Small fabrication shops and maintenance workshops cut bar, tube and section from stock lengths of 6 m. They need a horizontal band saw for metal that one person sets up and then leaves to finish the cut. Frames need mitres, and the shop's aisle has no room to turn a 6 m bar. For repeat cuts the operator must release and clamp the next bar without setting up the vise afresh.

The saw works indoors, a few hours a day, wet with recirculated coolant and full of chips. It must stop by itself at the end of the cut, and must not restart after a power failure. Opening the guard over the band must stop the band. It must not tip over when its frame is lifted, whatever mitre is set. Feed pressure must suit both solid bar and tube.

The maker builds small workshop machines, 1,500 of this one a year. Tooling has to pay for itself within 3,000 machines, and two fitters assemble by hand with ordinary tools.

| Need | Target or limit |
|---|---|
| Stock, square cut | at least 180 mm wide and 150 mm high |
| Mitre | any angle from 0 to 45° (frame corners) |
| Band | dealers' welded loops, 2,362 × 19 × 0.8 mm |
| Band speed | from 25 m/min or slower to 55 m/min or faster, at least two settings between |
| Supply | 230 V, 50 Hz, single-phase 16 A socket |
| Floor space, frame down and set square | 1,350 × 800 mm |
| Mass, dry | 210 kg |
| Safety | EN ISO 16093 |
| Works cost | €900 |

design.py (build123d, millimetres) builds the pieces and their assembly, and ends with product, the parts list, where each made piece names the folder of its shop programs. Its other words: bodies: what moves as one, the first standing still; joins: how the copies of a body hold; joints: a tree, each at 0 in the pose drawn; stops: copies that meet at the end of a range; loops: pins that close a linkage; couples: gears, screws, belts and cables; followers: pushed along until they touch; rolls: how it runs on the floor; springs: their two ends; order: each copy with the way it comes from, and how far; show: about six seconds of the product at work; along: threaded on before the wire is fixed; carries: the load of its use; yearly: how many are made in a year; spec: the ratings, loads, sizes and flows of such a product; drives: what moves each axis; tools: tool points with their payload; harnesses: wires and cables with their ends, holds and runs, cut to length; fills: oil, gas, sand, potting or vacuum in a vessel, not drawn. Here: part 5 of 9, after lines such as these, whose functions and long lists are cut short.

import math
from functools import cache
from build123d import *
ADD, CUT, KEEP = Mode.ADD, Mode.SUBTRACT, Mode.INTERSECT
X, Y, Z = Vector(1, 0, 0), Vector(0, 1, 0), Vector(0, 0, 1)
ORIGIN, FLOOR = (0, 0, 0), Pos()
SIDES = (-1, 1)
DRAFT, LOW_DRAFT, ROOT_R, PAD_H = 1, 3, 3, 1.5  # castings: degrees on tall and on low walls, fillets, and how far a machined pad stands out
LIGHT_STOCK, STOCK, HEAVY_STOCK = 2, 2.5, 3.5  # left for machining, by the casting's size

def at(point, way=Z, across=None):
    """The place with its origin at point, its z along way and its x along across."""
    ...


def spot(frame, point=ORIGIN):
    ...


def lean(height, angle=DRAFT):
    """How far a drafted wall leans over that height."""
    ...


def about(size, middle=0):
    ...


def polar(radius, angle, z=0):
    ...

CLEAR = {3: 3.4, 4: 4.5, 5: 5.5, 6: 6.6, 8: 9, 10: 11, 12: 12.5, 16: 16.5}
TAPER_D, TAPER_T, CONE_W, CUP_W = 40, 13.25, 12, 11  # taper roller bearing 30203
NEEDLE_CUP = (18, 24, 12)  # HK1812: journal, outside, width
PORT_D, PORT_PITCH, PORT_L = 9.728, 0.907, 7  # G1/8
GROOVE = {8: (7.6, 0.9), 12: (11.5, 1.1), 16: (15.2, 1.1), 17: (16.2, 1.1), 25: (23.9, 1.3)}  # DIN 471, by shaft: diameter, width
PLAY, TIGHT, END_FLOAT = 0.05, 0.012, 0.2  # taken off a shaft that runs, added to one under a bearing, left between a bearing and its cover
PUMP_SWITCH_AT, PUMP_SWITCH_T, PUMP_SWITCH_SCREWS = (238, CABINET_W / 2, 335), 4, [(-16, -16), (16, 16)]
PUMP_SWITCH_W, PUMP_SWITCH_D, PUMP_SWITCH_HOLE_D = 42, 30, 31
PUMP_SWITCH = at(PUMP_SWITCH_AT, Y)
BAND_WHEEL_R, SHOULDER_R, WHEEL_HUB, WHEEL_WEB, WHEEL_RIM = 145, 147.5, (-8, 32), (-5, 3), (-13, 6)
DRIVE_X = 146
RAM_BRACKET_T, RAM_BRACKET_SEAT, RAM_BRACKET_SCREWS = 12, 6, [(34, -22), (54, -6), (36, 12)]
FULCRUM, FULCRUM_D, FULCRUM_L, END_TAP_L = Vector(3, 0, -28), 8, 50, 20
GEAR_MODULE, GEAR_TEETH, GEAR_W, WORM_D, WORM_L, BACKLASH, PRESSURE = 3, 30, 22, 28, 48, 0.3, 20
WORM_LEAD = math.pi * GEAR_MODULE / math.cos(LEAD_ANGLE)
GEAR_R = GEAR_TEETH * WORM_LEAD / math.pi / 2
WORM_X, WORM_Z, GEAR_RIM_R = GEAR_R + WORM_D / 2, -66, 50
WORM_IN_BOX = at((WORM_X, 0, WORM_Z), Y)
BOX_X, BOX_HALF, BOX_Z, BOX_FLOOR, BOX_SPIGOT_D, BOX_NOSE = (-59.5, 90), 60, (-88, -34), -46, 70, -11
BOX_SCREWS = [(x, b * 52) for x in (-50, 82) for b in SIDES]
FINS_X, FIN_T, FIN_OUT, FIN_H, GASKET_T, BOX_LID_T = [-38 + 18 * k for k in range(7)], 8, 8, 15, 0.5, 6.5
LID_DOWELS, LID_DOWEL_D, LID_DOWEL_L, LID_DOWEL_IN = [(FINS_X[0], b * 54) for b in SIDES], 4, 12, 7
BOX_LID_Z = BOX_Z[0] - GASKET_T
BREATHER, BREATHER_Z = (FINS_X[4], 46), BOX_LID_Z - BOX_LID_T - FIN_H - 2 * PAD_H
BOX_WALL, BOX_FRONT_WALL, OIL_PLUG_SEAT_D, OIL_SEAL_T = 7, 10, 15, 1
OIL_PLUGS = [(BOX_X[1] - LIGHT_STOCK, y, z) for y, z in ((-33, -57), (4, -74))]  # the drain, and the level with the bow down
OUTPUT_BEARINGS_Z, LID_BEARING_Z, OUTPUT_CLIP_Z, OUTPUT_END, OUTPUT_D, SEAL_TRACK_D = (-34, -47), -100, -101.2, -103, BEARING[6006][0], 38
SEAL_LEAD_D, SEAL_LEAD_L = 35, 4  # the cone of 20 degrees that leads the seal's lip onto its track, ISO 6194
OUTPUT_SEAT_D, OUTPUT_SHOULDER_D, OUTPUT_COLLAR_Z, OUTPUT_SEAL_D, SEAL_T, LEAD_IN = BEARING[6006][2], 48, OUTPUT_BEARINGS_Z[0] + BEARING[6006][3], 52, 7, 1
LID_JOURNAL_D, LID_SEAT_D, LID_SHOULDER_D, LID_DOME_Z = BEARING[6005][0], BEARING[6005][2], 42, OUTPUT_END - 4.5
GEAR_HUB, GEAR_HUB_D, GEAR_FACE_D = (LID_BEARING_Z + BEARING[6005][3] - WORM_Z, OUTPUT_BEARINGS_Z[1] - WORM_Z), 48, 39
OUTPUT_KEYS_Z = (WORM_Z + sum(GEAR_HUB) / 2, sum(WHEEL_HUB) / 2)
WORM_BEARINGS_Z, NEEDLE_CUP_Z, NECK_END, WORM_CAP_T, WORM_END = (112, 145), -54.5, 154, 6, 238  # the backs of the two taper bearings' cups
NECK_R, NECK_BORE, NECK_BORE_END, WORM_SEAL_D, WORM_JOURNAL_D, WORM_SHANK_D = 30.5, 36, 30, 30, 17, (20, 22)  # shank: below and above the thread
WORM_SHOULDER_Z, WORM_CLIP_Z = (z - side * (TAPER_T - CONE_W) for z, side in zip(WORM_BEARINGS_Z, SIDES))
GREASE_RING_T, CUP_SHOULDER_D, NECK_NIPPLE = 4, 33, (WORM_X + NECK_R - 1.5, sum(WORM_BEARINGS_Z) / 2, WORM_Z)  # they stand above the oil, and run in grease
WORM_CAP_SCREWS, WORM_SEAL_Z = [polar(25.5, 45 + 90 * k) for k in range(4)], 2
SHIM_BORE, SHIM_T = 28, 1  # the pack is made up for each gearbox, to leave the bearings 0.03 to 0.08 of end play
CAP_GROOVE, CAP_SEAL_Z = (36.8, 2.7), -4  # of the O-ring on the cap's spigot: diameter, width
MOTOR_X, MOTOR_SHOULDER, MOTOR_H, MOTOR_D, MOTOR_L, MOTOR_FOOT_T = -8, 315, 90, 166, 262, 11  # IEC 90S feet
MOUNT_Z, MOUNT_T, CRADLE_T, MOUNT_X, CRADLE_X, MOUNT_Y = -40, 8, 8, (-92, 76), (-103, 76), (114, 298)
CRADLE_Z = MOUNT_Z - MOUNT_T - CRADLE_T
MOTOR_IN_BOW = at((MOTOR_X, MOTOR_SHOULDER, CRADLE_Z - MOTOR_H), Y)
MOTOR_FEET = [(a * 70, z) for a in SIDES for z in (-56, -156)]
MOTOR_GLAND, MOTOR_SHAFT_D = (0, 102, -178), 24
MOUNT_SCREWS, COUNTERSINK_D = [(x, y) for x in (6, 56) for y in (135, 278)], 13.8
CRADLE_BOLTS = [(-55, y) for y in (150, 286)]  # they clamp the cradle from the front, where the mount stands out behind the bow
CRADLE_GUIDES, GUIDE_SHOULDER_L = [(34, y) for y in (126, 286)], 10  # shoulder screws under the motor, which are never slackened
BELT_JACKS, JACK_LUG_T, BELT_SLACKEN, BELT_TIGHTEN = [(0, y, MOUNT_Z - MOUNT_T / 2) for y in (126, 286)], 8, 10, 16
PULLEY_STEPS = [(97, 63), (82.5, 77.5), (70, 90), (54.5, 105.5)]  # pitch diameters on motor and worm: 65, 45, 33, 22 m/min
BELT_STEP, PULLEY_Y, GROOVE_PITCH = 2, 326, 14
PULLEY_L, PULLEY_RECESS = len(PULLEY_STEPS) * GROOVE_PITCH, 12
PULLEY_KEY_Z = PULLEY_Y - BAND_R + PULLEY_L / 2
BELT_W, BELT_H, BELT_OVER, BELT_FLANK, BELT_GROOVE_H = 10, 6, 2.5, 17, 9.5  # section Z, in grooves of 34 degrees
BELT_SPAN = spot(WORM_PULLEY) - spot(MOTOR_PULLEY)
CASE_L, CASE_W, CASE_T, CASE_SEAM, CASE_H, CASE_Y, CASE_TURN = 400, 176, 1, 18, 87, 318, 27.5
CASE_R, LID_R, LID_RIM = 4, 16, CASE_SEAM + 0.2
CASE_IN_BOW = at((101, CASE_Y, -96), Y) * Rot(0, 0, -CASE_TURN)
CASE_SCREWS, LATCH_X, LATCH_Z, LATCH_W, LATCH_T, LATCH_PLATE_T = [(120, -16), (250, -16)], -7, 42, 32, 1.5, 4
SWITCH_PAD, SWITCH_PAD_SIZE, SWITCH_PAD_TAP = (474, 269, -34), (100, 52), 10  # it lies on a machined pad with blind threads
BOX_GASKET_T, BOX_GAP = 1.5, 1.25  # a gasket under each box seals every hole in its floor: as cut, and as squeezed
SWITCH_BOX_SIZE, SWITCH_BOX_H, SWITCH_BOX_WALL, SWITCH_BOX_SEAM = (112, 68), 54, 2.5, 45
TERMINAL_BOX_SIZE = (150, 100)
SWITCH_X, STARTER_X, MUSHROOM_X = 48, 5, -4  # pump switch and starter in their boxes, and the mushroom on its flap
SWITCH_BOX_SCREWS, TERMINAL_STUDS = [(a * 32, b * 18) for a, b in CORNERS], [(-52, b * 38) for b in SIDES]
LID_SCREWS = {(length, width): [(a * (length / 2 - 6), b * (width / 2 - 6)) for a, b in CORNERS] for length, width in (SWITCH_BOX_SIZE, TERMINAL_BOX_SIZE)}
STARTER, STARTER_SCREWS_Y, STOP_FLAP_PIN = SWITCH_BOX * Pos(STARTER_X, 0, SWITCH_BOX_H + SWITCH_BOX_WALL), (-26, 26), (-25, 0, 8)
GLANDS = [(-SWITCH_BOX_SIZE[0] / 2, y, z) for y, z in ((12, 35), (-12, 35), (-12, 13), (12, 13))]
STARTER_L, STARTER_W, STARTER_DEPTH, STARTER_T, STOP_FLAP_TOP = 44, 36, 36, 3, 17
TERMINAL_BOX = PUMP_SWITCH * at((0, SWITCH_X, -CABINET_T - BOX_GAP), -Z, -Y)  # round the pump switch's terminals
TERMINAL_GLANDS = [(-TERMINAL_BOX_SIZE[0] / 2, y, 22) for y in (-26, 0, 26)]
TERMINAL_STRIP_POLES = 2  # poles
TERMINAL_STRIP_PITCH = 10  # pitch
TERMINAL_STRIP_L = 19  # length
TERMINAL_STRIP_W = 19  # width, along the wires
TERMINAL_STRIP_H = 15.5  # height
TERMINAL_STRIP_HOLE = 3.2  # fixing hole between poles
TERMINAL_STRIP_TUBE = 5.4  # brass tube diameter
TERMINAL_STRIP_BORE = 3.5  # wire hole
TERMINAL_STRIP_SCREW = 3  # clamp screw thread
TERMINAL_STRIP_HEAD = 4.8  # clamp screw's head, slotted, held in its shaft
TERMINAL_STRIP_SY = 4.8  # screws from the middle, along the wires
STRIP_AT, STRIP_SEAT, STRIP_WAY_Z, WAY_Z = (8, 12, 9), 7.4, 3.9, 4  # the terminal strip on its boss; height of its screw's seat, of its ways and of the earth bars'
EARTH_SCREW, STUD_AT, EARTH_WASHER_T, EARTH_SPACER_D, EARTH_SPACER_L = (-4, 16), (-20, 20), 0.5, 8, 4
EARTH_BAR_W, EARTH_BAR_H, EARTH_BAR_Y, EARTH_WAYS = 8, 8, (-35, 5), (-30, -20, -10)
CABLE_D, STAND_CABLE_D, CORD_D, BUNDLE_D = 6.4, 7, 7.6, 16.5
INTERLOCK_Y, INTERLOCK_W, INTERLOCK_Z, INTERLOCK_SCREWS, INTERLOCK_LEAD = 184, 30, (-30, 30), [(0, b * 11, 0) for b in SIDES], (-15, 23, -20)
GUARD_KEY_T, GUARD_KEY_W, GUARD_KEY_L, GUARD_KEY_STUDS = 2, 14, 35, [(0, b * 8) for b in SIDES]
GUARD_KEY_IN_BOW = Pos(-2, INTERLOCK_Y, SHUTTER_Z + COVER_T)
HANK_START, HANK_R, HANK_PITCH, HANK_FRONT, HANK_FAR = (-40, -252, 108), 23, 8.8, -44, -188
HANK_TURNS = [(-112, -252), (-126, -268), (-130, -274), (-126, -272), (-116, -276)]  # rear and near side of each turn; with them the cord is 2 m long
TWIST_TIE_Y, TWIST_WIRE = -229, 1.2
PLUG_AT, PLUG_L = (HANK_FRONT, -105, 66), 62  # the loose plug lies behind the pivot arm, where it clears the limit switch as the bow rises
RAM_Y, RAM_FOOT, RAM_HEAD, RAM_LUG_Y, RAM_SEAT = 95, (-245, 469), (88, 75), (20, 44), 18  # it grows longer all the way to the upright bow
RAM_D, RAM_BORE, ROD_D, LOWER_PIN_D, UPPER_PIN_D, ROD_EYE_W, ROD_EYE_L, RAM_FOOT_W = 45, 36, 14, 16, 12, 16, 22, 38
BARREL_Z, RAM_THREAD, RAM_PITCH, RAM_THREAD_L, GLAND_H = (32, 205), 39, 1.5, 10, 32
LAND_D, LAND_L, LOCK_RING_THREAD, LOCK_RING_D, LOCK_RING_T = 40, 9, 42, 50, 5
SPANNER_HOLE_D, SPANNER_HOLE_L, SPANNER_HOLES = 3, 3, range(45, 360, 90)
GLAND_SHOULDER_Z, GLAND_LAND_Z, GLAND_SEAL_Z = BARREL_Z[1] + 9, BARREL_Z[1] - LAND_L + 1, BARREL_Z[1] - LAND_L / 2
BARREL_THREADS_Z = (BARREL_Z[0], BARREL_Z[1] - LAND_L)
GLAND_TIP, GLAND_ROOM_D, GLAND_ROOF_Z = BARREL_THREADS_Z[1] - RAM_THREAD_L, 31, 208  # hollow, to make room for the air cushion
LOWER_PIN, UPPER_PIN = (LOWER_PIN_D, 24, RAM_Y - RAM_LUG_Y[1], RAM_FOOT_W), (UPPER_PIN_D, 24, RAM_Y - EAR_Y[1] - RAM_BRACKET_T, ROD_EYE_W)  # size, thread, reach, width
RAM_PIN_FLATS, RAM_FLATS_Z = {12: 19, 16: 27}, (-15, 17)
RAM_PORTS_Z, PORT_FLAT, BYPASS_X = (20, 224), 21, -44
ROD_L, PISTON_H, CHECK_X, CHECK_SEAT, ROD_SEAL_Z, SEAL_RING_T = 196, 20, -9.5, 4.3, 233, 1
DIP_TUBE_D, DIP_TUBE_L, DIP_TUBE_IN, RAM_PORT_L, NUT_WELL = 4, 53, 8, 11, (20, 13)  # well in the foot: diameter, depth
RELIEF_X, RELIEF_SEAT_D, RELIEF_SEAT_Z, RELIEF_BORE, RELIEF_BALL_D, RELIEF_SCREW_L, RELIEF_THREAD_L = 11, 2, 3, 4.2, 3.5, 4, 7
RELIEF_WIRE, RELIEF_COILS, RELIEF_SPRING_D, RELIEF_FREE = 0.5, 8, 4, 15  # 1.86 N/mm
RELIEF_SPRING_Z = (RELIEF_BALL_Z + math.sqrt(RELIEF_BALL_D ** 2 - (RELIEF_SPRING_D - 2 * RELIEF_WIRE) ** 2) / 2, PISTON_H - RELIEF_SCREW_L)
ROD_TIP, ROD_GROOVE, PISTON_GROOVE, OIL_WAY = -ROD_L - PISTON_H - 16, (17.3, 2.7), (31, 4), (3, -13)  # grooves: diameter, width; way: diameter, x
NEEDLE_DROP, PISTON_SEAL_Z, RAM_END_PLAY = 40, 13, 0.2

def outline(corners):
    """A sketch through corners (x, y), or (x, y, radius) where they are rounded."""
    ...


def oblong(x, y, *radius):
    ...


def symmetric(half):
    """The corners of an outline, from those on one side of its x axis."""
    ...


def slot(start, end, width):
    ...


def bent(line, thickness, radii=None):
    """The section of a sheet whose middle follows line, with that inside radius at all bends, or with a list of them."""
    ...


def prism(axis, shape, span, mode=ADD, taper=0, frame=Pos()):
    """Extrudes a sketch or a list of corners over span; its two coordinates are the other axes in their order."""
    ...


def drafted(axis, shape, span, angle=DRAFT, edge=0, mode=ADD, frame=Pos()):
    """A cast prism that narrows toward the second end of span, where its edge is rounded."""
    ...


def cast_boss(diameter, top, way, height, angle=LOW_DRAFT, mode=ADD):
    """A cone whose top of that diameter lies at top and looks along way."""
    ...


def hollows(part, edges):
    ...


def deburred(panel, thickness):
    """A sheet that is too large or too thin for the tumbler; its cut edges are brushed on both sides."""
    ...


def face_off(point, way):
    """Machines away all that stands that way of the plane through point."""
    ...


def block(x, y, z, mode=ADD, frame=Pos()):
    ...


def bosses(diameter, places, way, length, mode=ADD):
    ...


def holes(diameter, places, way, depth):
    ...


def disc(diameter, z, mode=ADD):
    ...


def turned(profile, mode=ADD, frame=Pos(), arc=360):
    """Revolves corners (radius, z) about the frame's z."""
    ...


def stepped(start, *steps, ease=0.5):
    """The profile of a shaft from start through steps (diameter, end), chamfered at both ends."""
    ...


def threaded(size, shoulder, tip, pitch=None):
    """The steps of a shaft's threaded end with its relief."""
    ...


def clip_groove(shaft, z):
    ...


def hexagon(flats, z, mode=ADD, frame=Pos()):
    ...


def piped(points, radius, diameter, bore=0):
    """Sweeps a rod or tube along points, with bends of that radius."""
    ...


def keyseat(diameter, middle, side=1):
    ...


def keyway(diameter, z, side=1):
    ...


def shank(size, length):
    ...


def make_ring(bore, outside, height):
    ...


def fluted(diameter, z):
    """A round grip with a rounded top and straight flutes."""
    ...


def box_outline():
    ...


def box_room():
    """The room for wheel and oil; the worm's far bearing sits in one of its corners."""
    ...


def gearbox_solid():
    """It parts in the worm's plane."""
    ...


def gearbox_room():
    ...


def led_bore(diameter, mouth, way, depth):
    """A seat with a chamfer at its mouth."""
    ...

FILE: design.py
def make_gearbox():
    mouth = spot(WORM_IN_BOX, Z * NECK_END)
    with BuildPart() as box:
        add(gearbox_solid())
        add(gearbox_room(), mode=CUT)
        block(about(300), about(2 * BOX_HALF + 20, -FIN_OUT), (BOX_Z[0] - 10, BOX_Z[0]), CUT)
        turned([(0, BOX_NOSE), ((BOX_SPIGOT_D - PLAY) / 2, BOX_NOSE), ((BOX_SPIGOT_D - PLAY) / 2, BOX_Z[1]), (150, BOX_Z[1]), (150, 0), (0, 0)], CUT)
        face_off(mouth, Y)
        disc(OUTPUT_SHOULDER_D, (BOX_FLOOR, BOX_NOSE), CUT)
        led_bore(OUTPUT_SEAT_D + TIGHT, Z * BOX_FLOOR, Z, OUTPUT_COLLAR_Z - BOX_FLOOR)  # housing seat 6006, H7
        led_bore(OUTPUT_SEAL_D - TIGHT, Z * BOX_NOSE, -Z, SEAL_T)
        led_bore(TAPER_D + TIGHT, mouth, -Y, NECK_END - WORM_BEARINGS_Z[0] + GREASE_RING_T)  # housing seat 30203, H7
        holes(NECK_BORE, [mouth], -Y, NECK_END - NECK_BORE_END)
        holes(NEEDLE_CUP[1] - TIGHT, [mouth], -Y, NECK_END - NEEDLE_CUP_Z)  # housing seat HK1812, N6
        for diameter, way in ((6, -X), (12, X)):
            holes(diameter, [NECK_NIPPLE], way, NECK_R / 2)
        holes(8, [(x, y, BOX_Z[1]) for x, y in BOX_SCREWS], -Z, 18)
        holes(6, [(x, y, BOX_Z[0]) for x, y in BOX_SCREWS], Z, 13)
        holes(LID_DOWEL_D - TIGHT / 2, [(x, y, BOX_Z[0]) for x, y in LID_DOWELS], Z, LID_DOWEL_IN + 1)
        holes(5, [spot(WORM_IN_BOX, place + Z * NECK_END) for place in WORM_CAP_SCREWS], -Y, 14)
        holes(PORT_D, OIL_PLUGS, -X, BOX_FRONT_WALL)  # G1/8
        holes(OIL_PLUG_SEAT_D, OIL_PLUGS, X, LIGHT_STOCK)
    return box.part


def make_gearbox_gasket():
    with BuildPart() as gasket:
        prism("Z", box_outline(), (0, GASKET_T))
        prism("Z", box_room(), (0, GASKET_T), CUT)
        holes(CLEAR[6], BOX_SCREWS, Z, GASKET_T)
        holes(CLEAR[LID_DOWEL_D], LID_DOWELS, Z, GASKET_T)
    return gasket.part


def lid_casting():
    sole, top = BOX_LID_Z + STOCK, BOX_LID_Z - BOX_LID_T - PAD_H
    with BuildPart() as lid:
        drafted("Z", box_outline(), (sole, top), 2)
        turned([(0, top), (31, top), (29, LID_DOME_Z, ROOT_R), (0, LID_DOME_Z)])  # covers the bearing
        cast_boss(17, (*BREATHER, BREATHER_Z - STOCK), -Z, FIN_H + 2 * STOCK, 2)
        fillet(hollows(lid.part, lid.edges()), ROOT_R)
        for x in FINS_X:
            drafted("Z", oblong(about(FIN_T, x), (-BOX_HALF - FIN_OUT, BREATHER[1] - 14 if x == BREATHER[0] else BOX_HALF - 3), 3.8), (sole, top - FIN_H), 4, 1.5)
            fillet(hollows(lid.part, lid.edges().filter_by_position(Axis.X, *about(FIN_T, x))), 2)
    return lid.part


def make_gearbox_lid():
    with BuildPart() as lid:
        add(lid_casting())
        block(about(300), about(300), (BREATHER_Z, BOX_LID_Z), KEEP)
        led_bore(LID_SEAT_D + TIGHT, Z * BOX_LID_Z, -Z, BOX_LID_Z - LID_BEARING_Z + END_FLOAT)  # housing seat 6005, H7
        disc(LID_SHOULDER_D, (OUTPUT_END - 0.5, BOX_LID_Z), CUT)
        holes(PORT_D, [(*BREATHER, BOX_LID_Z)], -Z, BOX_LID_Z - BREATHER_Z)  # G1/8
        holes(CLEAR[6], [(x, y, BOX_LID_Z) for x, y in BOX_SCREWS], -Z, BOX_LID_T)
        holes(12, [(x, y, BOX_LID_Z - BOX_LID_T) for x, y in BOX_SCREWS], -Z, PAD_H)
        holes(LID_DOWEL_D + TIGHT, [(x, y, BOX_LID_Z) for x, y in LID_DOWELS], -Z, LID_DOWEL_L - LID_DOWEL_IN + 1)
    return lid.part


def make_breather():
    with BuildPart() as plug:
        turned(stepped(-PORT_L, (PORT_D, 0), (11, 9)))
        hexagon(13, (0, 5))
        disc(3, (-PORT_L, 7.8), CUT)
        holes(1.5, [(-6, 0, 6.5)], X, 12)
    return plug.part


@cache
def make_oil_plug():
    """DIN 908, G1/8."""
    with BuildPart() as plug:
        turned(stepped(-8, (PORT_D, 0), (14, 3)))
        hexagon(5, (-2, 3), CUT)
    return plug.part


def output_steps():
    """Diameter and end of the seats of the 6005 (k6), the worm wheel, the 6006 (k6), the seal and the band wheel (k6)."""
    return [(LID_JOURNAL_D + TIGHT, WORM_Z + GEAR_HUB[0]), (OUTPUT_D - TIGHT, OUTPUT_BEARINGS_Z[1]), (OUTPUT_D + TIGHT, OUTPUT_COLLAR_Z), (SEAL_TRACK_D, WHEEL_HUB[0]), (OUTPUT_D + TIGHT, WHEEL_HUB[1] - 0.5)]


def make_output_shaft():
    end = output_steps()[-1][1]
    with BuildPart() as shaft:
        turned(stepped(OUTPUT_END, *output_steps()))
        turned([(SEAL_LEAD_D / 2, 0), (SEAL_TRACK_D / 2, -SEAL_LEAD_L), (SEAL_TRACK_D / 2, 0)], CUT, Pos(0, 0, WHEEL_HUB[0]))
        clip_groove(LID_JOURNAL_D, OUTPUT_CLIP_Z - PLAY)
        for z in OUTPUT_KEYS_Z:
            for side in SIDES:
                keyseat(OUTPUT_D, z, side)
        disc(8, (end - END_TAP_L, end), CUT)
    return shaft.part


def worm_wheel_blank():
    low, high = GEAR_HUB
    with BuildPart() as blank:
        turned(stepped(low, (GEAR_FACE_D, low + 1.5), (GEAR_HUB_D, -GEAR_W / 2), (2 * GEAR_RIM_R, GEAR_W / 2), (GEAR_HUB_D, high - 1.5), (GEAR_FACE_D, high), ease=0.2))
        disc(OUTPUT_D, GEAR_HUB, CUT)
    return blank.part


def tooth_gap(z):
    """The section at that height of the gap which the worm's thread sweeps as it rolls through the wheel."""
    floor = WORM_X - math.sqrt((WORM_D / 2 + 1.25 * GEAR_MODULE) ** 2 - z ** 2)

    def swept(radius, side, angle):
        depth = WORM_X - radius * math.cos(angle)
        flank = WORM_LEAD / 4 + BACKLASH / 2 - lean(math.hypot(depth, z) - WORM_D / 2, PRESSURE) + side * WORM_LEAD * math.atan2(z, depth) / math.tau
        return angle + (flank - radius * math.sin(angle)) / GEAR_R

    def edge(radius, side):
        reach = max(radius, floor + GEAR_MODULE / 4)  # the flank runs radially through the root's clearance
        return polar(radius, side * math.degrees(max(swept(reach, side, math.acos(floor / reach) * k / 50) for k in range(-50, 51))))

    with BuildSketch(Plane.XY.offset(z)) as gap:
        with BuildLine():
            flanks = [Spline(*[edge(floor + (GEAR_RIM_R + 0.3 - floor) * k / 5, side) for k in range(6)]) for side in SIDES]
            for share in (0, 1):
                Line(flanks[0] @ share, flanks[1] @ share)
        make_face()
    return gap.sketch


def make_worm_wheel():
    """Throated: its teeth wrap the worm, and touch it along lines."""
    sections = [tooth_gap((GEAR_W + 0.5) * k / 6) for k in range(-3, 4)]
    with BuildPart() as gap:
        loft(sections)
    with BuildPart() as wheel:
        add(worm_wheel_blank())
        with PolarLocations(0, GEAR_TEETH):
            add(gap.part, mode=CUT)
        Torus(WORM_X, WORM_D / 2 - GEAR_MODULE, mode=CUT)
        for side in SIDES:
            keyway(OUTPUT_D, GEAR_HUB, side)
    return wheel.part


def worm_blank():
    (journal, _, width), (lower, upper) = NEEDLE_CUP, WORM_SHANK_D
    with BuildPart() as blank:
        turned(stepped(NEEDLE_CUP_Z + 1, (journal, NEEDLE_CUP_Z + width + 2), (lower, -WORM_L / 2), (WORM_D + 2 * GEAR_MODULE, WORM_L / 2), (lower, WORM_L), (upper, WORM_SHOULDER_Z),
                       (WORM_JOURNAL_D + TIGHT, WORM_CLIP_Z), (WORM_JOURNAL_D, WORM_END), ease=LEAD_IN), frame=Rot(0, 0, 90))  # shaft seats 30203, k6
        clip_groove(WORM_JOURNAL_D, WORM_CLIP_Z)
    return blank.part


def make_worm():
    root, tip = WORM_D / 2 - 1.25 * GEAR_MODULE, WORM_D / 2 + GEAR_MODULE
    flank = [(r, WORM_LEAD / 4 + (r - WORM_D / 2) * math.tan(math.radians(PRESSURE))) for r in (root, tip + 0.5)]
    with BuildPart() as groove:
        with BuildLine():
            turn = Helix(WORM_LEAD, WORM_LEAD, WORM_D / 2)
        sweep(Plane.XZ * outline(flank + [(r, -z) for r, z in flank[::-1]]), turn, is_frenet=True)
    with BuildPart() as worm:
        add(worm_blank())
        for k in range(-3, 3):
            add(Pos(0, 0, k * WORM_LEAD) * groove.part, mode=CUT)
        keyseat(WORM_JOURNAL_D, PULLEY_KEY_Z)
    return worm.part


def make_worm_spacer():
    return make_ring(17.2, 24, WORM_BEARINGS_Z[1] - WORM_BEARINGS_Z[0] - 2 * TAPER_T)


def make_grease_ring():
    """It lies under the lower cup, and keeps the grease in the neck."""
    with BuildPart() as ring:
        add(make_ring(WORM_SHANK_D[1] + 0.4, TAPER_D - PLAY, GREASE_RING_T))
        disc(CUP_SHOULDER_D, (GREASE_RING_T / 2, GREASE_RING_T), CUT)
    return ring.part


def make_worm_cap():
    """It holds the seal 17 x 30 x 7 and lies metal to metal on the neck; the shims under its spigot back the upper cup."""
    spigot, outer = WORM_BEARINGS_Z[1] + SHIM_T + PLAY - NECK_END, (TAPER_D - PLAY) / 2
    with BuildPart() as cap:
        turned([(9, WORM_CAP_T), (NECK_R - 0.5, WORM_CAP_T), (NECK_R, WORM_CAP_T - 0.5), (NECK_R, 0), (outer, 0), (outer, spigot), (CUP_SHOULDER_D / 2, spigot),
                (WORM_SEAL_D / 2, WORM_SEAL_Z - SEAL_T), (WORM_SEAL_D / 2, WORM_SEAL_Z), (9, WORM_SEAL_Z)])
        turned(oblong((CAP_GROOVE[0] / 2, outer), about(CAP_GROOVE[1], CAP_SEAL_Z)), CUT)
        holes(CLEAR[5], WORM_CAP_SCREWS, Z, WORM_CAP_T)
    return cap.part


# ======== Motor and belt

def make_motor_mount():
    with BuildPart() as plate:
        prism("Z", oblong(MOUNT_X, MOUNT_Y, 3), (MOUNT_Z - MOUNT_T, MOUNT_Z))
        with Locations(*[at((x, y, MOUNT_Z - MOUNT_T), -Z) for x, y in MOUNT_SCREWS]):
            CounterSinkHole(CLEAR[6] / 2, COUNTERSINK_D / 2, counter_sink_angle=90)
        holes(6, [(x, y, MOUNT_Z) for x, y in CRADLE_GUIDES], -Z, MOUNT_T)
        for x, y in CRADLE_BOLTS:
            prism("Z", slot((x - BELT_TIGHTEN + 0.5, y), (x + BELT_SLACKEN - 0.5, y), CLEAR[8]), (MOUNT_Z - MOUNT_T, MOUNT_Z), CUT)
    return plate.part


def make_motor_cradle():
    with BuildPart() as plate:
        prism("Z", oblong(CRADLE_X, MOUNT_Y, 2), (CRADLE_Z, CRADLE_Z + CRADLE_T))
        holes(8, [spot(MOTOR_IN_BOW, (x, -MOTOR_H, z)) for x, z in MOTOR_FEET], Z, CRADLE_T)  # IEC 90S base
        holes(8, [(x, y, CRADLE_Z) for x, y in CRADLE_BOLTS], Z, CRADLE_T)
        for x, y in CRADLE_GUIDES:
            prism("Z", slot((x - BELT_SLACKEN + 0.5, y), (x + BELT_TIGHTEN - 0.5, y), CLEAR[8]), (CRADLE_Z, CRADLE_Z + CRADLE_T), CUT)
    return plate.part


@cache
def make_shoulder_screw():
    """ISO 7379, 8 with M6; its shoulder ends on z = 0."""
    top = GUIDE_SHOULDER_L + 5.5
    with BuildPart() as screw:
        turned(stepped(-11, (6, 0), (8, GUIDE_SHOULDER_L), (13, top)))
        hexagon(4, (top - 3.3, top), CUT)
    return screw.part


@cache
def make_jack_lug():
    with BuildPart() as lug:
        prism("Z", oblong(about(16), about(20), 2), (0, JACK_LUG_T))
        disc(8, (0, JACK_LUG_T), CUT)
    return lug.part


def make_motor():
    """z runs along the shaft from its shoulder; the feet are at -y."""
    radius, cowl = MOTOR_D / 2, 82 - MOTOR_L
    box = (-152, -28)
    with BuildPart() as motor:
        with BuildSketch(Plane.XY.offset(cowl)):
            Circle(radius - 10)
            for start, count in ((-22.5, 21), (247.5, 5)):  # no fins over the feet
                with PolarLocations(radius - 8, count, start, 11.25 * count):
                    Rectangle(16, 3)
        extrude(amount=-cowl - 34)
        turned([(0, -1), (32, -1), (36, -8), (radius - 4, -12, 6), (radius - 2, -34), (0, -34)])
        turned([(0, cowl), (radius, cowl), (radius, -MOTOR_L, 26), (0, -MOTOR_L)])
        with BuildSketch(Plane.XY.offset(-MOTOR_L)):  # air grille
            for ring in (52, 42, 32, 22):
                Circle(ring + 3)
                Circle(ring - 3, mode=CUT)
            with PolarLocations(0, 3):
                Rectangle(MOTOR_D, 5, mode=CUT)
        extrude(amount=6, mode=CUT)
        for a in SIDES:
            block((a * 44, a * 82), (-MOTOR_H, MOTOR_FOOT_T - MOTOR_H), (-170, -42))
            block((a * 44, a * 56), (-MOTOR_H, -45), (-170, -42))
        block(about(90), (60, 90), (box[0] + 15, box[1] - 15))
        prism("Y", oblong(about(172), box, 8), (84, 118))  # terminal box with the capacitors
        prism("Y", oblong(about(178), (box[0] - 3, box[1] + 3), 10), (118, 128), taper=10)
        bosses(20, [MOTOR_GLAND], Z, box[0] - MOTOR_GLAND[2])
        lid_screws = [at((a * 79, 130, z), Y) for a in SIDES for z in (box[0] + 7, box[1] - 7)]
        cowl_screws = [at(polar(radius + 2.5, angle, cowl - 10), polar(1, angle)) for angle in (90, 200, 340)]
        for head in lid_screws + cowl_screws:
            turned([(0, -3.5), (4, -3.5), (4, 0, 1.5), (0, 0)], frame=head)
            for angle in (0, 90):
                block(about(4), about(1), (-1.5, 0), CUT, head * Rot(0, 0, angle))
        holes(10, [(x, -MOTOR_H, z) for x, z in MOTOR_FEET], Y, MOTOR_FOOT_T)
        disc(MOTOR_SHAFT_D + 0.2, (-170, 0), CUT)
    return motor.part


def make_motor_shaft():
    with BuildPart() as shaft:
        turned(stepped(-170, (MOTOR_SHAFT_D, 50), ease=1))
        block(about(8), (0, 15), (8, 46))
    return shaft.part


def belt_section(radius, depth):
    top, low, half = radius + BELT_OVER, radius + BELT_OVER - depth, BELT_W / 2 - lean(depth, BELT_FLANK)
    return [(top, -BELT_W / 2), (low, -half), (low, half), (top, BELT_W / 2)]


def pulley_recess(diameters, bore):
    """Cast into the large end"""
    hub, rim = bore / 2 + 9, max(diameters) / 2 + BELT_OVER - BELT_GROOVE_H - 6
    frame, flare = Pos() if diameters[0] > diameters[-1] else at(Z * PULLEY_L, -Z), lean(PULLEY_RECESS + STOCK, 5)
    turned([(hub - flare, -STOCK), (rim + flare, -STOCK), (rim, PULLEY_RECESS, ROOT_R), (hub, PULLEY_RECESS, ROOT_R)], CUT, frame)


def step_pulley(diameters, bore):
    profile = [(bore / 2, 0)]
    for k, diameter in enumerate(diameters):
        rim, z = diameter / 2 + BELT_OVER, k * GROOVE_PITCH
        profile += [(rim, z), *[(r, z + GROOVE_PITCH / 2 + side) for r, side in belt_section(diameter / 2, BELT_GROOVE_H)], (rim, z + GROOVE_PITCH)]
    turned(profile + [(bore / 2, PULLEY_L)])
    pulley_recess(diameters, bore)
    keyway(bore, (0, PULLEY_L))
    holes(6, [(0, 0, 1.5 * GROOVE_PITCH)], Y, 60)  # set screw over the key


def make_motor_pulley():
    with BuildPart() as pulley:
        step_pulley([pair[0] for pair in PULLEY_STEPS], MOTOR_SHAFT_D)
    return pulley.part


def make_worm_pulley():
    with BuildPart() as pulley:
        step_pulley([pair[1] for pair in PULLEY_STEPS], WORM_JOURNAL_D)
    return pulley.part


def make_belt():
    small, large = (diameter / 2 for diameter in PULLEY_STEPS[BELT_STEP])
    span = BELT_SPAN.length
    leave = 90 + math.degrees(math.asin((large - small) / span))
    with BuildPart() as belt:
        with BuildLine() as path:
            Line(polar(small, leave), polar(large, leave) + X * span)
            CenterArc((span, 0), large, leave, -2 * leave)
            Line(polar(large, -leave) + X * span, polar(small, -leave))
            CenterArc((0, 0), small, -leave, 2 * leave - 360)
        sweep(Rot(0, 0, leave) * Plane.XZ.location * outline(belt_section(small, BELT_H)), path.wire())
    return belt.part


def case_shell(floor, rim, radius):
    """A drawn oval pan with its floor and its rim at these heights."""
    way = math.copysign(1, rim - floor)
    for inset, mode in ((0, ADD), (CASE_T, CUT)):
        with BuildPart() as form:
            with BuildSketch(Plane.XY.offset(rim)):
                SlotOverall(CASE_L - 2 * inset, CASE_W - 2 * inset)
            extrude(amount=floor + way * inset - rim)
            fillet(form.edges().group_by(Axis.Z)[0 if way > 0 else -1], radius - inset)
        add(form.part, mode=mode)

def case_openings():
    """The slot for the motor's shaft as (start, end, width), and the round holes as (diameter, place)."""
    def local(x, z):
        return spot(CASE_IN_BOW.inverse(), (x, CASE_Y, z))

    ends = [local(MOTOR_X + shift, CRADLE_Z - MOTOR_H) for shift in (-BELT_TIGHTEN, BELT_SLACKEN)]
    return (*ends, 34), [(24, local(DRIVE_X + WORM_X, WORM_Z)), *[(CLEAR[6], local(x, z)) for x, z in CASE_SCREWS]]


def make_belt_case():
    long_hole, rounds = case_openings()
    with BuildPart() as case:
        case_shell(0, CASE_SEAM, CASE_R)
        prism("Z", slot(*long_hole), (0, CASE_T), CUT)
        for diameter, place in rounds:
            holes(diameter, [place], Z, CASE_T)
    return deburred(case.part, CASE_T)


def make_belt_lid():
    with BuildPart() as lid:
        case_shell(CASE_H, LID_RIM, LID_R)
        holes(CLEAR[5], [(LATCH_X, -CASE_W / 2, LATCH_Z)], Y, CASE_T)
    return deburred(lid.part, CASE_T)


def make_latch_tab():
    foot, over = -LATCH_T / 2, -LATCH_PLATE_T - LATCH_T / 2
    with BuildPart() as tab:
        prism("X", bent([(foot, 5), (foot, 18), (over, 26), (over, LATCH_Z + 13)], LATCH_T), about(LATCH_W))
        fillet(tab.edges().filter_by(Axis.Y).group_by(Axis.Z)[-1], 12)
        prism("Y", slot((0, LATCH_Z), (0, LATCH_Z + 20), CLEAR[5]), about(LATCH_T, over), CUT)
    return tab.part


def make_latch_plate():
    with BuildPart() as plate:
        prism("Z", oblong(about(LATCH_W), (-12, 24), 2), (-LATCH_PLATE_T, 0))
        disc(5, (-LATCH_PLATE_T, 0), CUT)
    return plate.part


# ======== Switch box

def enclosure_shell(size, z):
    """That part of an enclosure which lies between these heights."""
    (length, width), wall = size, SWITCH_BOX_WALL
    with BuildPart() as shell:
        prism("Z", oblong(about(length), about(width), 6), (0, SWITCH_BOX_H + wall))
        fillet(shell.edges().group_by(Axis.Z)[-1], 2)
        prism("Z", oblong(about(length - 2 * wall), about(width - 2 * wall), 6 - wall), (wall, SWITCH_BOX_H), CUT)
        bosses(8.5, LID_SCREWS[size], Z, SWITCH_BOX_H)
        block(about(length), about(width), z, KEEP)
    add(shell.part)


def switch_box_floor():
    """Diameter and places of the holes in it."""
    return [(CLEAR[4], SWITCH_BOX_SCREWS), (EARTH_SPACER_D + 0.5, [EARTH_SCREW])]


def terminal_box_floor():
    screws = [tuple(spot(TERMINAL_BOX.inverse() * PUMP_SWITCH, place))[:2] for place in PUMP_SWITCH_SCREWS]
    return [(CLEAR[4], screws + TERMINAL_STUDS), (EARTH_SPACER_D + 0.5, [STUD_AT]), (PUMP_SWITCH_HOLE_D, [(SWITCH_X, 0)])]


def box_gasket(size, floor):
    prism("Z", oblong(*[about(length - 2) for length in size], 5), (0, BOX_GASKET_T))
    for diameter, places in floor:
        holes(diameter, places, Z, BOX_GASKET_T)


def make_switch_gasket():
    with BuildPart() as gasket:
        box_gasket(SWITCH_PAD_SIZE, switch_box_floor())
    return gasket.part


def make_terminal_gasket():
    with BuildPart() as gasket:
        box_gasket(TERMINAL_BOX_SIZE, terminal_box_floor())
    return gasket.part


def enclosure(size, glands, floor):
    enclosure_shell(size, (0, SWITCH_BOX_SEAM))
    holes(2.2, [(x, y, SWITCH_BOX_SEAM) for x, y in LID_SCREWS[size]], -Z, 10)
    holes(16.2, glands, X, SWITCH_BOX_WALL)  # for glands M16x1.5
    for diameter, places in floor:
        holes(diameter, places, Z, SWITCH_BOX_WALL)


def enclosure_lid(size):
    enclosure_shell(size, (SWITCH_BOX_SEAM, SWITCH_BOX_H + SWITCH_BOX_WALL))
    with Locations(*[(x, y, SWITCH_BOX_H + SWITCH_BOX_WALL) for x, y in LID_SCREWS[size]]):
        CounterBoreHole(CLEAR[3] / 2, 3.1, SWITCH_BOX_H - SWITCH_BOX_SEAM)


def make_switch_box():
    with BuildPart() as box:
        enclosure(SWITCH_BOX_SIZE, GLANDS, switch_box_floor())
    return box.part


def make_terminal_box():
    with BuildPart() as box:
        enclosure(TERMINAL_BOX_SIZE, TERMINAL_GLANDS, terminal_box_floor())
        bosses(12, [STRIP_AT], -Z, STRIP_AT[2])
        holes(2.2, [STRIP_AT], -Z, 7)
    return box.part


def make_terminal_lid():
    with BuildPart() as lid:
        enclosure_lid(TERMINAL_BOX_SIZE)
    return lid.part


def make_terminal_strip_housing():
    mid = 1.2 + TERMINAL_STRIP_TUBE / 2
    with BuildPart() as housing:
        with BuildSketch():
            Rectangle(TERMINAL_STRIP_L - 2, TERMINAL_STRIP_HOLE + 2.4)  # the web that joins the poles
        extrude(amount=2.5)
        with GridLocations(TERMINAL_STRIP_PITCH, 1, TERMINAL_STRIP_POLES, 1):
            Box(TERMINAL_STRIP_PITCH - 1, TERMINAL_STRIP_W, mid + TERMINAL_STRIP_TUBE / 2 + 0.8, align=(Align.CENTER, Align.CENTER, Align.MIN))
            with Locations((0, -TERMINAL_STRIP_SY), (0, TERMINAL_STRIP_SY)):
                Cylinder(TERMINAL_STRIP_HEAD / 2 + 1.05, TERMINAL_STRIP_H, align=(Align.CENTER, Align.CENTER, Align.MIN))
        with GridLocations(TERMINAL_STRIP_PITCH, 1, TERMINAL_STRIP_POLES - 1, 1):
            Cylinder(TERMINAL_STRIP_HOLE / 2, 3 * TERMINAL_STRIP_H, mode=Mode.SUBTRACT)  # for the fixing screw, whose head sits between the towers
        with GridLocations(TERMINAL_STRIP_PITCH, 1, TERMINAL_STRIP_POLES, 1):
            with Locations(Location((0, 0, mid), (90, 0, 0))):
                Cylinder(TERMINAL_STRIP_TUBE / 2 + 0.03, TERMINAL_STRIP_W + 1, mode=Mode.SUBTRACT)
            with Locations((0, -TERMINAL_STRIP_SY, mid), (0, TERMINAL_STRIP_SY, mid)):
                Cylinder(TERMINAL_STRIP_SCREW / 2 + 0.5, TERMINAL_STRIP_H, align=(Align.CENTER, Align.CENTER, Align.MIN), mode=Mode.SUBTRACT)
            with Locations((0, -TERMINAL_STRIP_SY, mid + TERMINAL_STRIP_TUBE / 2), (0, TERMINAL_STRIP_SY, mid + TERMINAL_STRIP_TUBE / 2)):
                Cylinder(TERMINAL_STRIP_HEAD / 2 + 0.25, TERMINAL_STRIP_H, align=(Align.CENTER, Align.CENTER, Align.MIN), mode=Mode.SUBTRACT)  # room for the head to come down
    return housing.part


def make_terminal_strip_tubes():
    with BuildPart() as tubes:
        with GridLocations(TERMINAL_STRIP_PITCH, 1, TERMINAL_STRIP_POLES, 1):
            with Locations(Location((0, 0, 1.2 + TERMINAL_STRIP_TUBE / 2), (90, 0, 0))):
                Cylinder(TERMINAL_STRIP_TUBE / 2, TERMINAL_STRIP_W - 4)
                Cylinder(TERMINAL_STRIP_BORE / 2, TERMINAL_STRIP_W, mode=Mode.SUBTRACT)
            with Locations((0, -TERMINAL_STRIP_SY, 1.2 + TERMINAL_STRIP_TUBE / 2), (0, TERMINAL_STRIP_SY, 1.2 + TERMINAL_STRIP_TUBE / 2)):
                Cylinder(TERMINAL_STRIP_SCREW / 2 + 0.03, TERMINAL_STRIP_H, align=(Align.CENTER, Align.CENTER, Align.MIN), mode=Mode.SUBTRACT)
    return tubes.part


def make_terminal_strip_screws():
    tip = 1.2 + TERMINAL_STRIP_TUBE / 2 + TERMINAL_STRIP_BORE / 2
    with BuildPart() as screws:
        with GridLocations(TERMINAL_STRIP_PITCH, 1, TERMINAL_STRIP_POLES, 1):
            with Locations((0, -TERMINAL_STRIP_SY, tip), (0, TERMINAL_STRIP_SY, tip)):
                Cylinder(TERMINAL_STRIP_SCREW / 2, TERMINAL_STRIP_H - 1.5 - tip, align=(Align.CENTER, Align.CENTER, Align.MIN))
            with Locations((0, -TERMINAL_STRIP_SY, TERMINAL_STRIP_H - 1.5), (0, TERMINAL_STRIP_SY, TERMINAL_STRIP_H - 1.5)):
                Cylinder(TERMINAL_STRIP_HEAD / 2, 0.7 * TERMINAL_STRIP_SCREW, align=(Align.CENTER, Align.CENTER, Align.MAX))
                Box(TERMINAL_STRIP_HEAD + 1, 0.8, 1.8, mode=Mode.SUBTRACT)
    return screws.part


@cache
def make_earth_bar():
    """Its fixing hole lies on the origin; each way has its own screw."""
    with BuildPart() as bar:
        block(about(EARTH_BAR_W), EARTH_BAR_Y, (0, EARTH_BAR_H))
        disc(CLEAR[4], (0, EARTH_BAR_H), CUT)
        holes(3.5, [(-EARTH_BAR_W / 2, y, WAY_Z) for y in EARTH_WAYS], X, EARTH_BAR_W)
        bosses(5.5, [(0, y, EARTH_BAR_H) for y in EARTH_WAYS], Z, 2)
    return bar.part


def make_switch_lid():
    with BuildPart() as lid:
        enclosure_lid(SWITCH_BOX_SIZE)
        block(about(STARTER_L + 0.4, STARTER_X), about(STARTER_W + 0.4), (SWITCH_BOX_H, SWITCH_BOX_H + SWITCH_BOX_WALL), CUT)
        holes(CLEAR[3], [(STARTER_X, y, SWITCH_BOX_H) for y in STARTER_SCREWS_Y], Z, SWITCH_BOX_WALL)
    return lid.part


def make_starter():
    """No-volt-release switch with overload trip, and its start and stop buttons."""
    with BuildPart() as starter:
        block(about(STARTER_L), about(STARTER_W), (-STARTER_DEPTH, 0))
        prism("Z", oblong(about(58), about(62), 5), (0, STARTER_T))
        for a in SIDES:
            prism("Z", oblong(about(15, a * 10), about(20), 3), (3, 10))
            prism("Y", [(-29, 3), (-21, 3), (-21, 12, 3.5), (-29, 12, 3.5)], (a * 12.2, a * 17))
        bosses(3, [(STOP_FLAP_PIN[0], -15, STOP_FLAP_PIN[2])], Y, 30)
        holes(CLEAR[3], [(0, y, 0) for y in STARTER_SCREWS_Y], Z, STARTER_T)
    return starter.part


def make_stop_flap():
    with BuildPart() as flap:
        prism("Z", oblong((-20.5, 28), about(44), 5), (STARTER_T, STOP_FLAP_TOP), taper=4)
        prism("Z", oblong((-18.5, 25), about(38), 3), (STARTER_T, STOP_FLAP_TOP - 2), CUT)
        prism("Y", slot(STOP_FLAP_PIN[::2], (-22, 10), 7), about(24))
        holes(3.1, [(STOP_FLAP_PIN[0], -15, STOP_FLAP_PIN[2])], Y, 30)
    return flap.part


def make_stop_mushroom():
    with BuildPart() as mushroom:
        turned([(0, 0), (9, 0), (9, 9), (18, 9), (18, 17, 4), (0, 19)])
    return mushroom.part


def make_guard_switch():
    """The key, as it is drawn out, turns a cam that forces the contact open. It lies on x = 0."""
    key_z = spot(GUARD_KEY_IN_BOW).Z + GUARD_KEY_T / 2
    with BuildPart() as switch:
        prism("Z", oblong((-INTERLOCK_W, 0), about(INTERLOCK_W), 1), INTERLOCK_Z)
        bosses(12, [INTERLOCK_LEAD], -Y, 10)
        block((5 - INTERLOCK_W, 0), about(GUARD_KEY_W + 2), about(GUARD_KEY_T + 2, key_z), CUT)
        holes(CLEAR[4], INTERLOCK_SCREWS, -X, INTERLOCK_W)
    return switch.part


def make_guard_key():
    with BuildPart() as key:
        prism("Z", symmetric([(-GUARD_KEY_L, GUARD_KEY_W / 2, 2), (-6, GUARD_KEY_W / 2, 2), (-6, 14, 2), (6, 14, 2)]), (0, GUARD_KEY_T))
        block(about(7, 7.5 - GUARD_KEY_L), about(GUARD_KEY_W / 2), (0, GUARD_KEY_T), CUT)
        holes(CLEAR[4], GUARD_KEY_STUDS, Z, GUARD_KEY_T)
    return key.part


def hank():
    """The corners of the coiled cord, down to its plug."""
    turns = [corner for (rear, near), (_, onward) in zip(HANK_TURNS, HANK_TURNS[1:]) for corner in ((rear, near), (rear, HANK_FAR), (HANK_FRONT, HANK_FAR), (HANK_FRONT, onward))]
    corners = [HANK_START[:2], *turns, HANK_TURNS[-1], (HANK_TURNS[-1][0], TWIST_TIE_Y)]
    (x, y, z), top = PLUG_AT, HANK_START[2]
    return [(*corner, top - HANK_PITCH * k / 4) for k, corner in enumerate(corners)] + [(x, TWIST_TIE_Y, z), (x, y - PLUG_L + 2, z)]


def make_mains_plug():
    """CEE 7/7, for Schuko and French sockets, on its hank of cord."""
    with BuildPart() as body:
        turned([(0, 0), (18.4, 0), (18.4, 17.5), (19.75, 17.5), (19.75, 21, 1), (14, 26, 6), (8, 38), (4.5, 38), (4.5, PLUG_L), (0, PLUG_L)])
        for k in range(5):
            disc(13 - 0.6 * k, about(2.5, 41 + 4.5 * k))
        for side in SIDES:
            block(about(4), (side * 16.5, side * 20), (0, 17.5), CUT)  # earth contact
            block((side * 16, side * 20), about(4), (0, 17.5), CUT)  # guide
        bosses(4.8, [(x, 0) for x in about(19)], -Z, 19)
        holes(5.2, [(0, 10)], Z, 20)  # takes a French socket's earth pin
    with BuildPart() as plug:
        add(at(PLUG_AT, -Y) * body.part)
        piped(hank(), HANK_R, CORD_D)
    return plug.part


def make_twist_tie():
    """It binds the turns of the hank."""
    heights = [z + HANK_PITCH / 8 for x, y, z in hank()[:-2] if x == HANK_FRONT and y != HANK_FAR]
    ends = [(HANK_FRONT, z) for z in (min(heights), max(heights))]
    with BuildPart() as tie:
        for width, mode in ((CORD_D + 2 * TWIST_WIRE, ADD), (CORD_D, CUT)):
            prism("Y", slot(*ends, width), about(TWIST_WIRE, TWIST_TIE_Y), mode)
        bosses(TWIST_WIRE, [(HANK_FRONT, TWIST_TIE_Y, max(heights) + (CORD_D + TWIST_WIRE) / 2 + 0.1)], (-1, -0.2, 0.25), 30)
    return tie.part


# ======== Feed cylinder

def make_ram_bracket():
    x, z = RAM_HEAD
    with BuildPart() as bracket:
        prism("Y", [(22, -34, 8), (62, -34, 28), (70, 30, 40), (x + 18, z + 12, 13), (x - 12, z + 17, 13), (22, 28, 30)], (0, RAM_BRACKET_T))
        holes(CLEAR[8], [(x, 0, z) for x, z in RAM_BRACKET_SCREWS], Y, RAM_BRACKET_T)
        holes(14, [(x, RAM_BRACKET_SEAT, z) for x, z in RAM_BRACKET_SCREWS], Y, RAM_BRACKET_T)
        holes(UPPER_PIN_D, [(x, 0, z)], Y, RAM_BRACKET_T)
    return bracket.part


def ram_pin(size, thread, reach, width):
    """A stud whose journal has its middle reach away from the seat, and ends in a groove DIN 471."""
    shoulder, groove = about(width + 2 * RAM_END_PLAY, reach)
    turned(stepped(-thread, *threaded(size, 0, -thread), (size - PLAY, groove), (GROOVE[size][0], groove + GROOVE[size][1]), (size - PLAY, groove + 4), ease=1))
    hexagon(RAM_PIN_FLATS[size], (0, shoulder))


def make_lower_ram_pin():
    with BuildPart() as pin:
        ram_pin(*LOWER_PIN)
    return pin.part


def make_upper_ram_pin():
    with BuildPart() as pin:
        ram_pin(*UPPER_PIN)
    return pin.part


def make_barrel():
    minor, runout = (RAM_THREAD - RAM_PITCH) / 2, RAM_THREAD_L + 3 * RAM_PITCH
    mouth = [(0, 0), (RAM_THREAD / 2, 0), (RAM_THREAD / 2, RAM_THREAD_L), (RAM_THREAD / 2 + 0.2, RAM_THREAD_L), (RAM_THREAD / 2 + 0.2, runout), (minor, runout), (RAM_BORE / 2, runout + 2.5), (0, runout + 2.5)]
    with BuildPart() as barrel:
        disc(RAM_D, BARREL_Z)
        disc(RAM_BORE, BARREL_Z, CUT)
        led_bore(LAND_D, Z * BARREL_Z[1], -Z, LAND_L)
        for z, side in zip(BARREL_THREADS_Z, SIDES):  # thread, its run-out, and the seal's lead-in
            turned(mouth, CUT, at(Z * z, Z * -side))
    return barrel.part


def make_seal_ring():
    return make_ring(RAM_THREAD + 0.2, RAM_D - 1, SEAL_RING_T)


def ram_port(z, way, side=-1):
    holes(17, [(side * PORT_FLAT, 0, z)], X * side, 3)
    holes(PORT_D, [(side * PORT_FLAT, 0, z)], X * -side, RAM_PORT_L)  # G1/8
    holes(OIL_WAY[0], [(-side * OIL_WAY[1], 0, z)], way, 30)


def ram_foot_body():
    seat = BARREL_Z[0] - SEAL_RING_T
    turned(stepped(RAM_FLATS_Z[0], (RAM_D, seat), *threaded(RAM_THREAD, seat, BARREL_Z[0] + RAM_THREAD_L, RAM_PITCH), ease=1))


def make_ram_foot():
    with BuildPart() as foot:
        ram_foot_body()
        for b in SIDES:
            block(about(RAM_D), (b * RAM_FOOT_W / 2, b * RAM_D), RAM_FLATS_Z, CUT)
        holes(LOWER_PIN_D, [(0, -RAM_D / 2, 0)], Y, RAM_D)
        ram_port(RAM_PORTS_Z[0], Z)
        turned([(0, 0), (4.4, 0), (0, 1.6)], CUT, at((RAM_PORT_L - PORT_FLAT, 0, RAM_PORTS_Z[0]), X))  # the tap drill's point
        holes(NUT_WELL[0], [Z * (BARREL_Z[0] + RAM_THREAD_L)], -Z, NUT_WELL[1])
    return foot.part


def make_ram_gland():
    land_end, top = BARREL_Z[1] + RAM_PITCH / 2, BARREL_Z[1] + GLAND_H
    with BuildPart() as gland:
        turned(stepped(GLAND_TIP, *threaded(RAM_THREAD, GLAND_LAND_Z, GLAND_TIP, RAM_PITCH), (LAND_D - PLAY, land_end), *threaded(LOCK_RING_THREAD, GLAND_SHOULDER_Z, land_end, RAM_PITCH), (RAM_D, top), ease=1))
        turned(oblong((CAP_GROOVE[0] / 2, LAND_D / 2), about(CAP_GROOVE[1], GLAND_SEAL_Z)), CUT)
        disc(GLAND_ROOM_D, (GLAND_TIP, GLAND_ROOF_Z), CUT)
        disc(ROD_D, (GLAND_TIP, top), CUT)
        disc(ROD_GROOVE[0], about(ROD_GROOVE[1], ROD_SEAL_Z), CUT)
        for side in SIDES:  # for the bypass, and to fill and bleed
            ram_port(RAM_PORTS_Z[1], -Z, side)
        holes(DIP_TUBE_D - PLAY, [(OIL_WAY[1], 0, GLAND_ROOF_Z)], Z, DIP_TUBE_IN + 1)
    return gland.part


def make_lock_ring():
    with BuildPart() as ring:
        turned(stepped(0, (LOCK_RING_D, LOCK_RING_T)))
        disc(LOCK_RING_THREAD, (0, LOCK_RING_T), CUT)
        for angle in SPANNER_HOLES:  # for a hook spanner DIN 1810 B
            holes(SPANNER_HOLE_D, [polar(LOCK_RING_D / 2, angle, LOCK_RING_T / 2)], polar(-1, angle), SPANNER_HOLE_L)
    return ring.part


def make_dip_tube():
    return make_ring(OIL_WAY[0], DIP_TUBE_D, DIP_TUBE_L)


def make_piston():
    low, high = about(PISTON_GROOVE[1], PISTON_SEAL_Z)
    with BuildPart() as piston:
        turned(stepped(0, (RAM_BORE - 0.1, low), (PISTON_GROOVE[0], high), (RAM_BORE - 0.1, PISTON_H)))
        disc(10.2, (0, PISTON_H), CUT)
        turned([(0, 0), (3, 0), (3, CHECK_SEAT), (1.5, CHECK_SEAT + lean(1.5, 31)), (1.5, PISTON_H), (0, PISTON_H)], CUT, Pos(CHECK_X, 0, 0))  # check valve: opens as the bow is lifted; the washer keeps its ball
        turned([(0, 0), (RELIEF_SEAT_D / 2, 0), (RELIEF_SEAT_D / 2, RELIEF_SEAT_Z), (RELIEF_BORE / 2, RELIEF_SEAT_Z + lean((RELIEF_BORE - RELIEF_SEAT_D) / 2, 31)), (RELIEF_BORE / 2, PISTON_H), (0, PISTON_H)],
               CUT, Pos(RELIEF_X, 0, 0))  # relief valve
        holes(5, [(RELIEF_X, 0, PISTON_H)], -Z, RELIEF_THREAD_L)
    return piston.part


def make_ball(diameter):
    with BuildPart() as ball:
        Sphere(diameter / 2)
    return ball.part


def make_relief_spring():
    return make_ring(RELIEF_SPRING_D - 2 * RELIEF_WIRE, RELIEF_SPRING_D, RELIEF_SPRING_Z[1] - RELIEF_SPRING_Z[0])


def make_relief_screw():
    """The oil passes through its hexagon."""
    with BuildPart() as screw:
        shank(5, RELIEF_SCREW_L)
        hexagon(2.5, (-RELIEF_SCREW_L, 0), CUT)
    return screw.part


def make_piston_rod():
    with BuildPart() as rod:
        turned(stepped(ROD_TIP, (10, -ROD_L), (ROD_D - PLAY, -ROD_EYE_L), *threaded(10, -ROD_EYE_L, -9), ease=1))
        chamfer(rod.edges().filter_by_position(Axis.Z, -ROD_EYE_L, -ROD_EYE_L).sort_by(SortBy.LENGTH)[-1], 0.8)  # lead-in for the seal
    return rod.part


def make_rod_eye():
    with BuildPart() as eye:
        prism("Y", [(-11, -ROD_EYE_L), (11, -ROD_EYE_L), (11, 11, 10), (-11, 11, 10)], about(ROD_EYE_W))
        holes(UPPER_PIN_D, [(0, -ROD_EYE_W / 2, 0)], Y, ROD_EYE_W)
        disc(10, (-ROD_EYE_L, 0), CUT)
    return eye.part


def make_needle_valve():
    """Angle needle valve: G1/8 male toward +x, female below, the needle above."""
    reach = -BYPASS_X - PORT_FLAT
    with BuildPart() as valve:
        turned(stepped(-NEEDLE_DROP + 1, (16, 12)))
        hexagon(17, (-NEEDLE_DROP, 12 - NEEDLE_DROP))
        turned(stepped(0, (13, reach), (PORT_D, reach + PORT_L)), frame=at(ORIGIN, X))
        turned([(0, 12), (3, 12), (3, -5), (1.5, -5), (1.5, PORT_L + 1 - NEEDLE_DROP), (PORT_D / 2, PORT_L + 1 - NEEDLE_DROP), (PORT_D / 2, -NEEDLE_DROP), (0, -NEEDLE_DROP)], CUT)
        holes(4, [ORIGIN], X, reach + PORT_L)
    return valve.part


def make_needle():
    with BuildPart() as needle:
        turned([(0, -8), (0.5, -8), (2, -0.5), (2, 4), (3, 4), (3, 16), (0, 16)])
        fluted(17, (15, 23))
    return needle.part
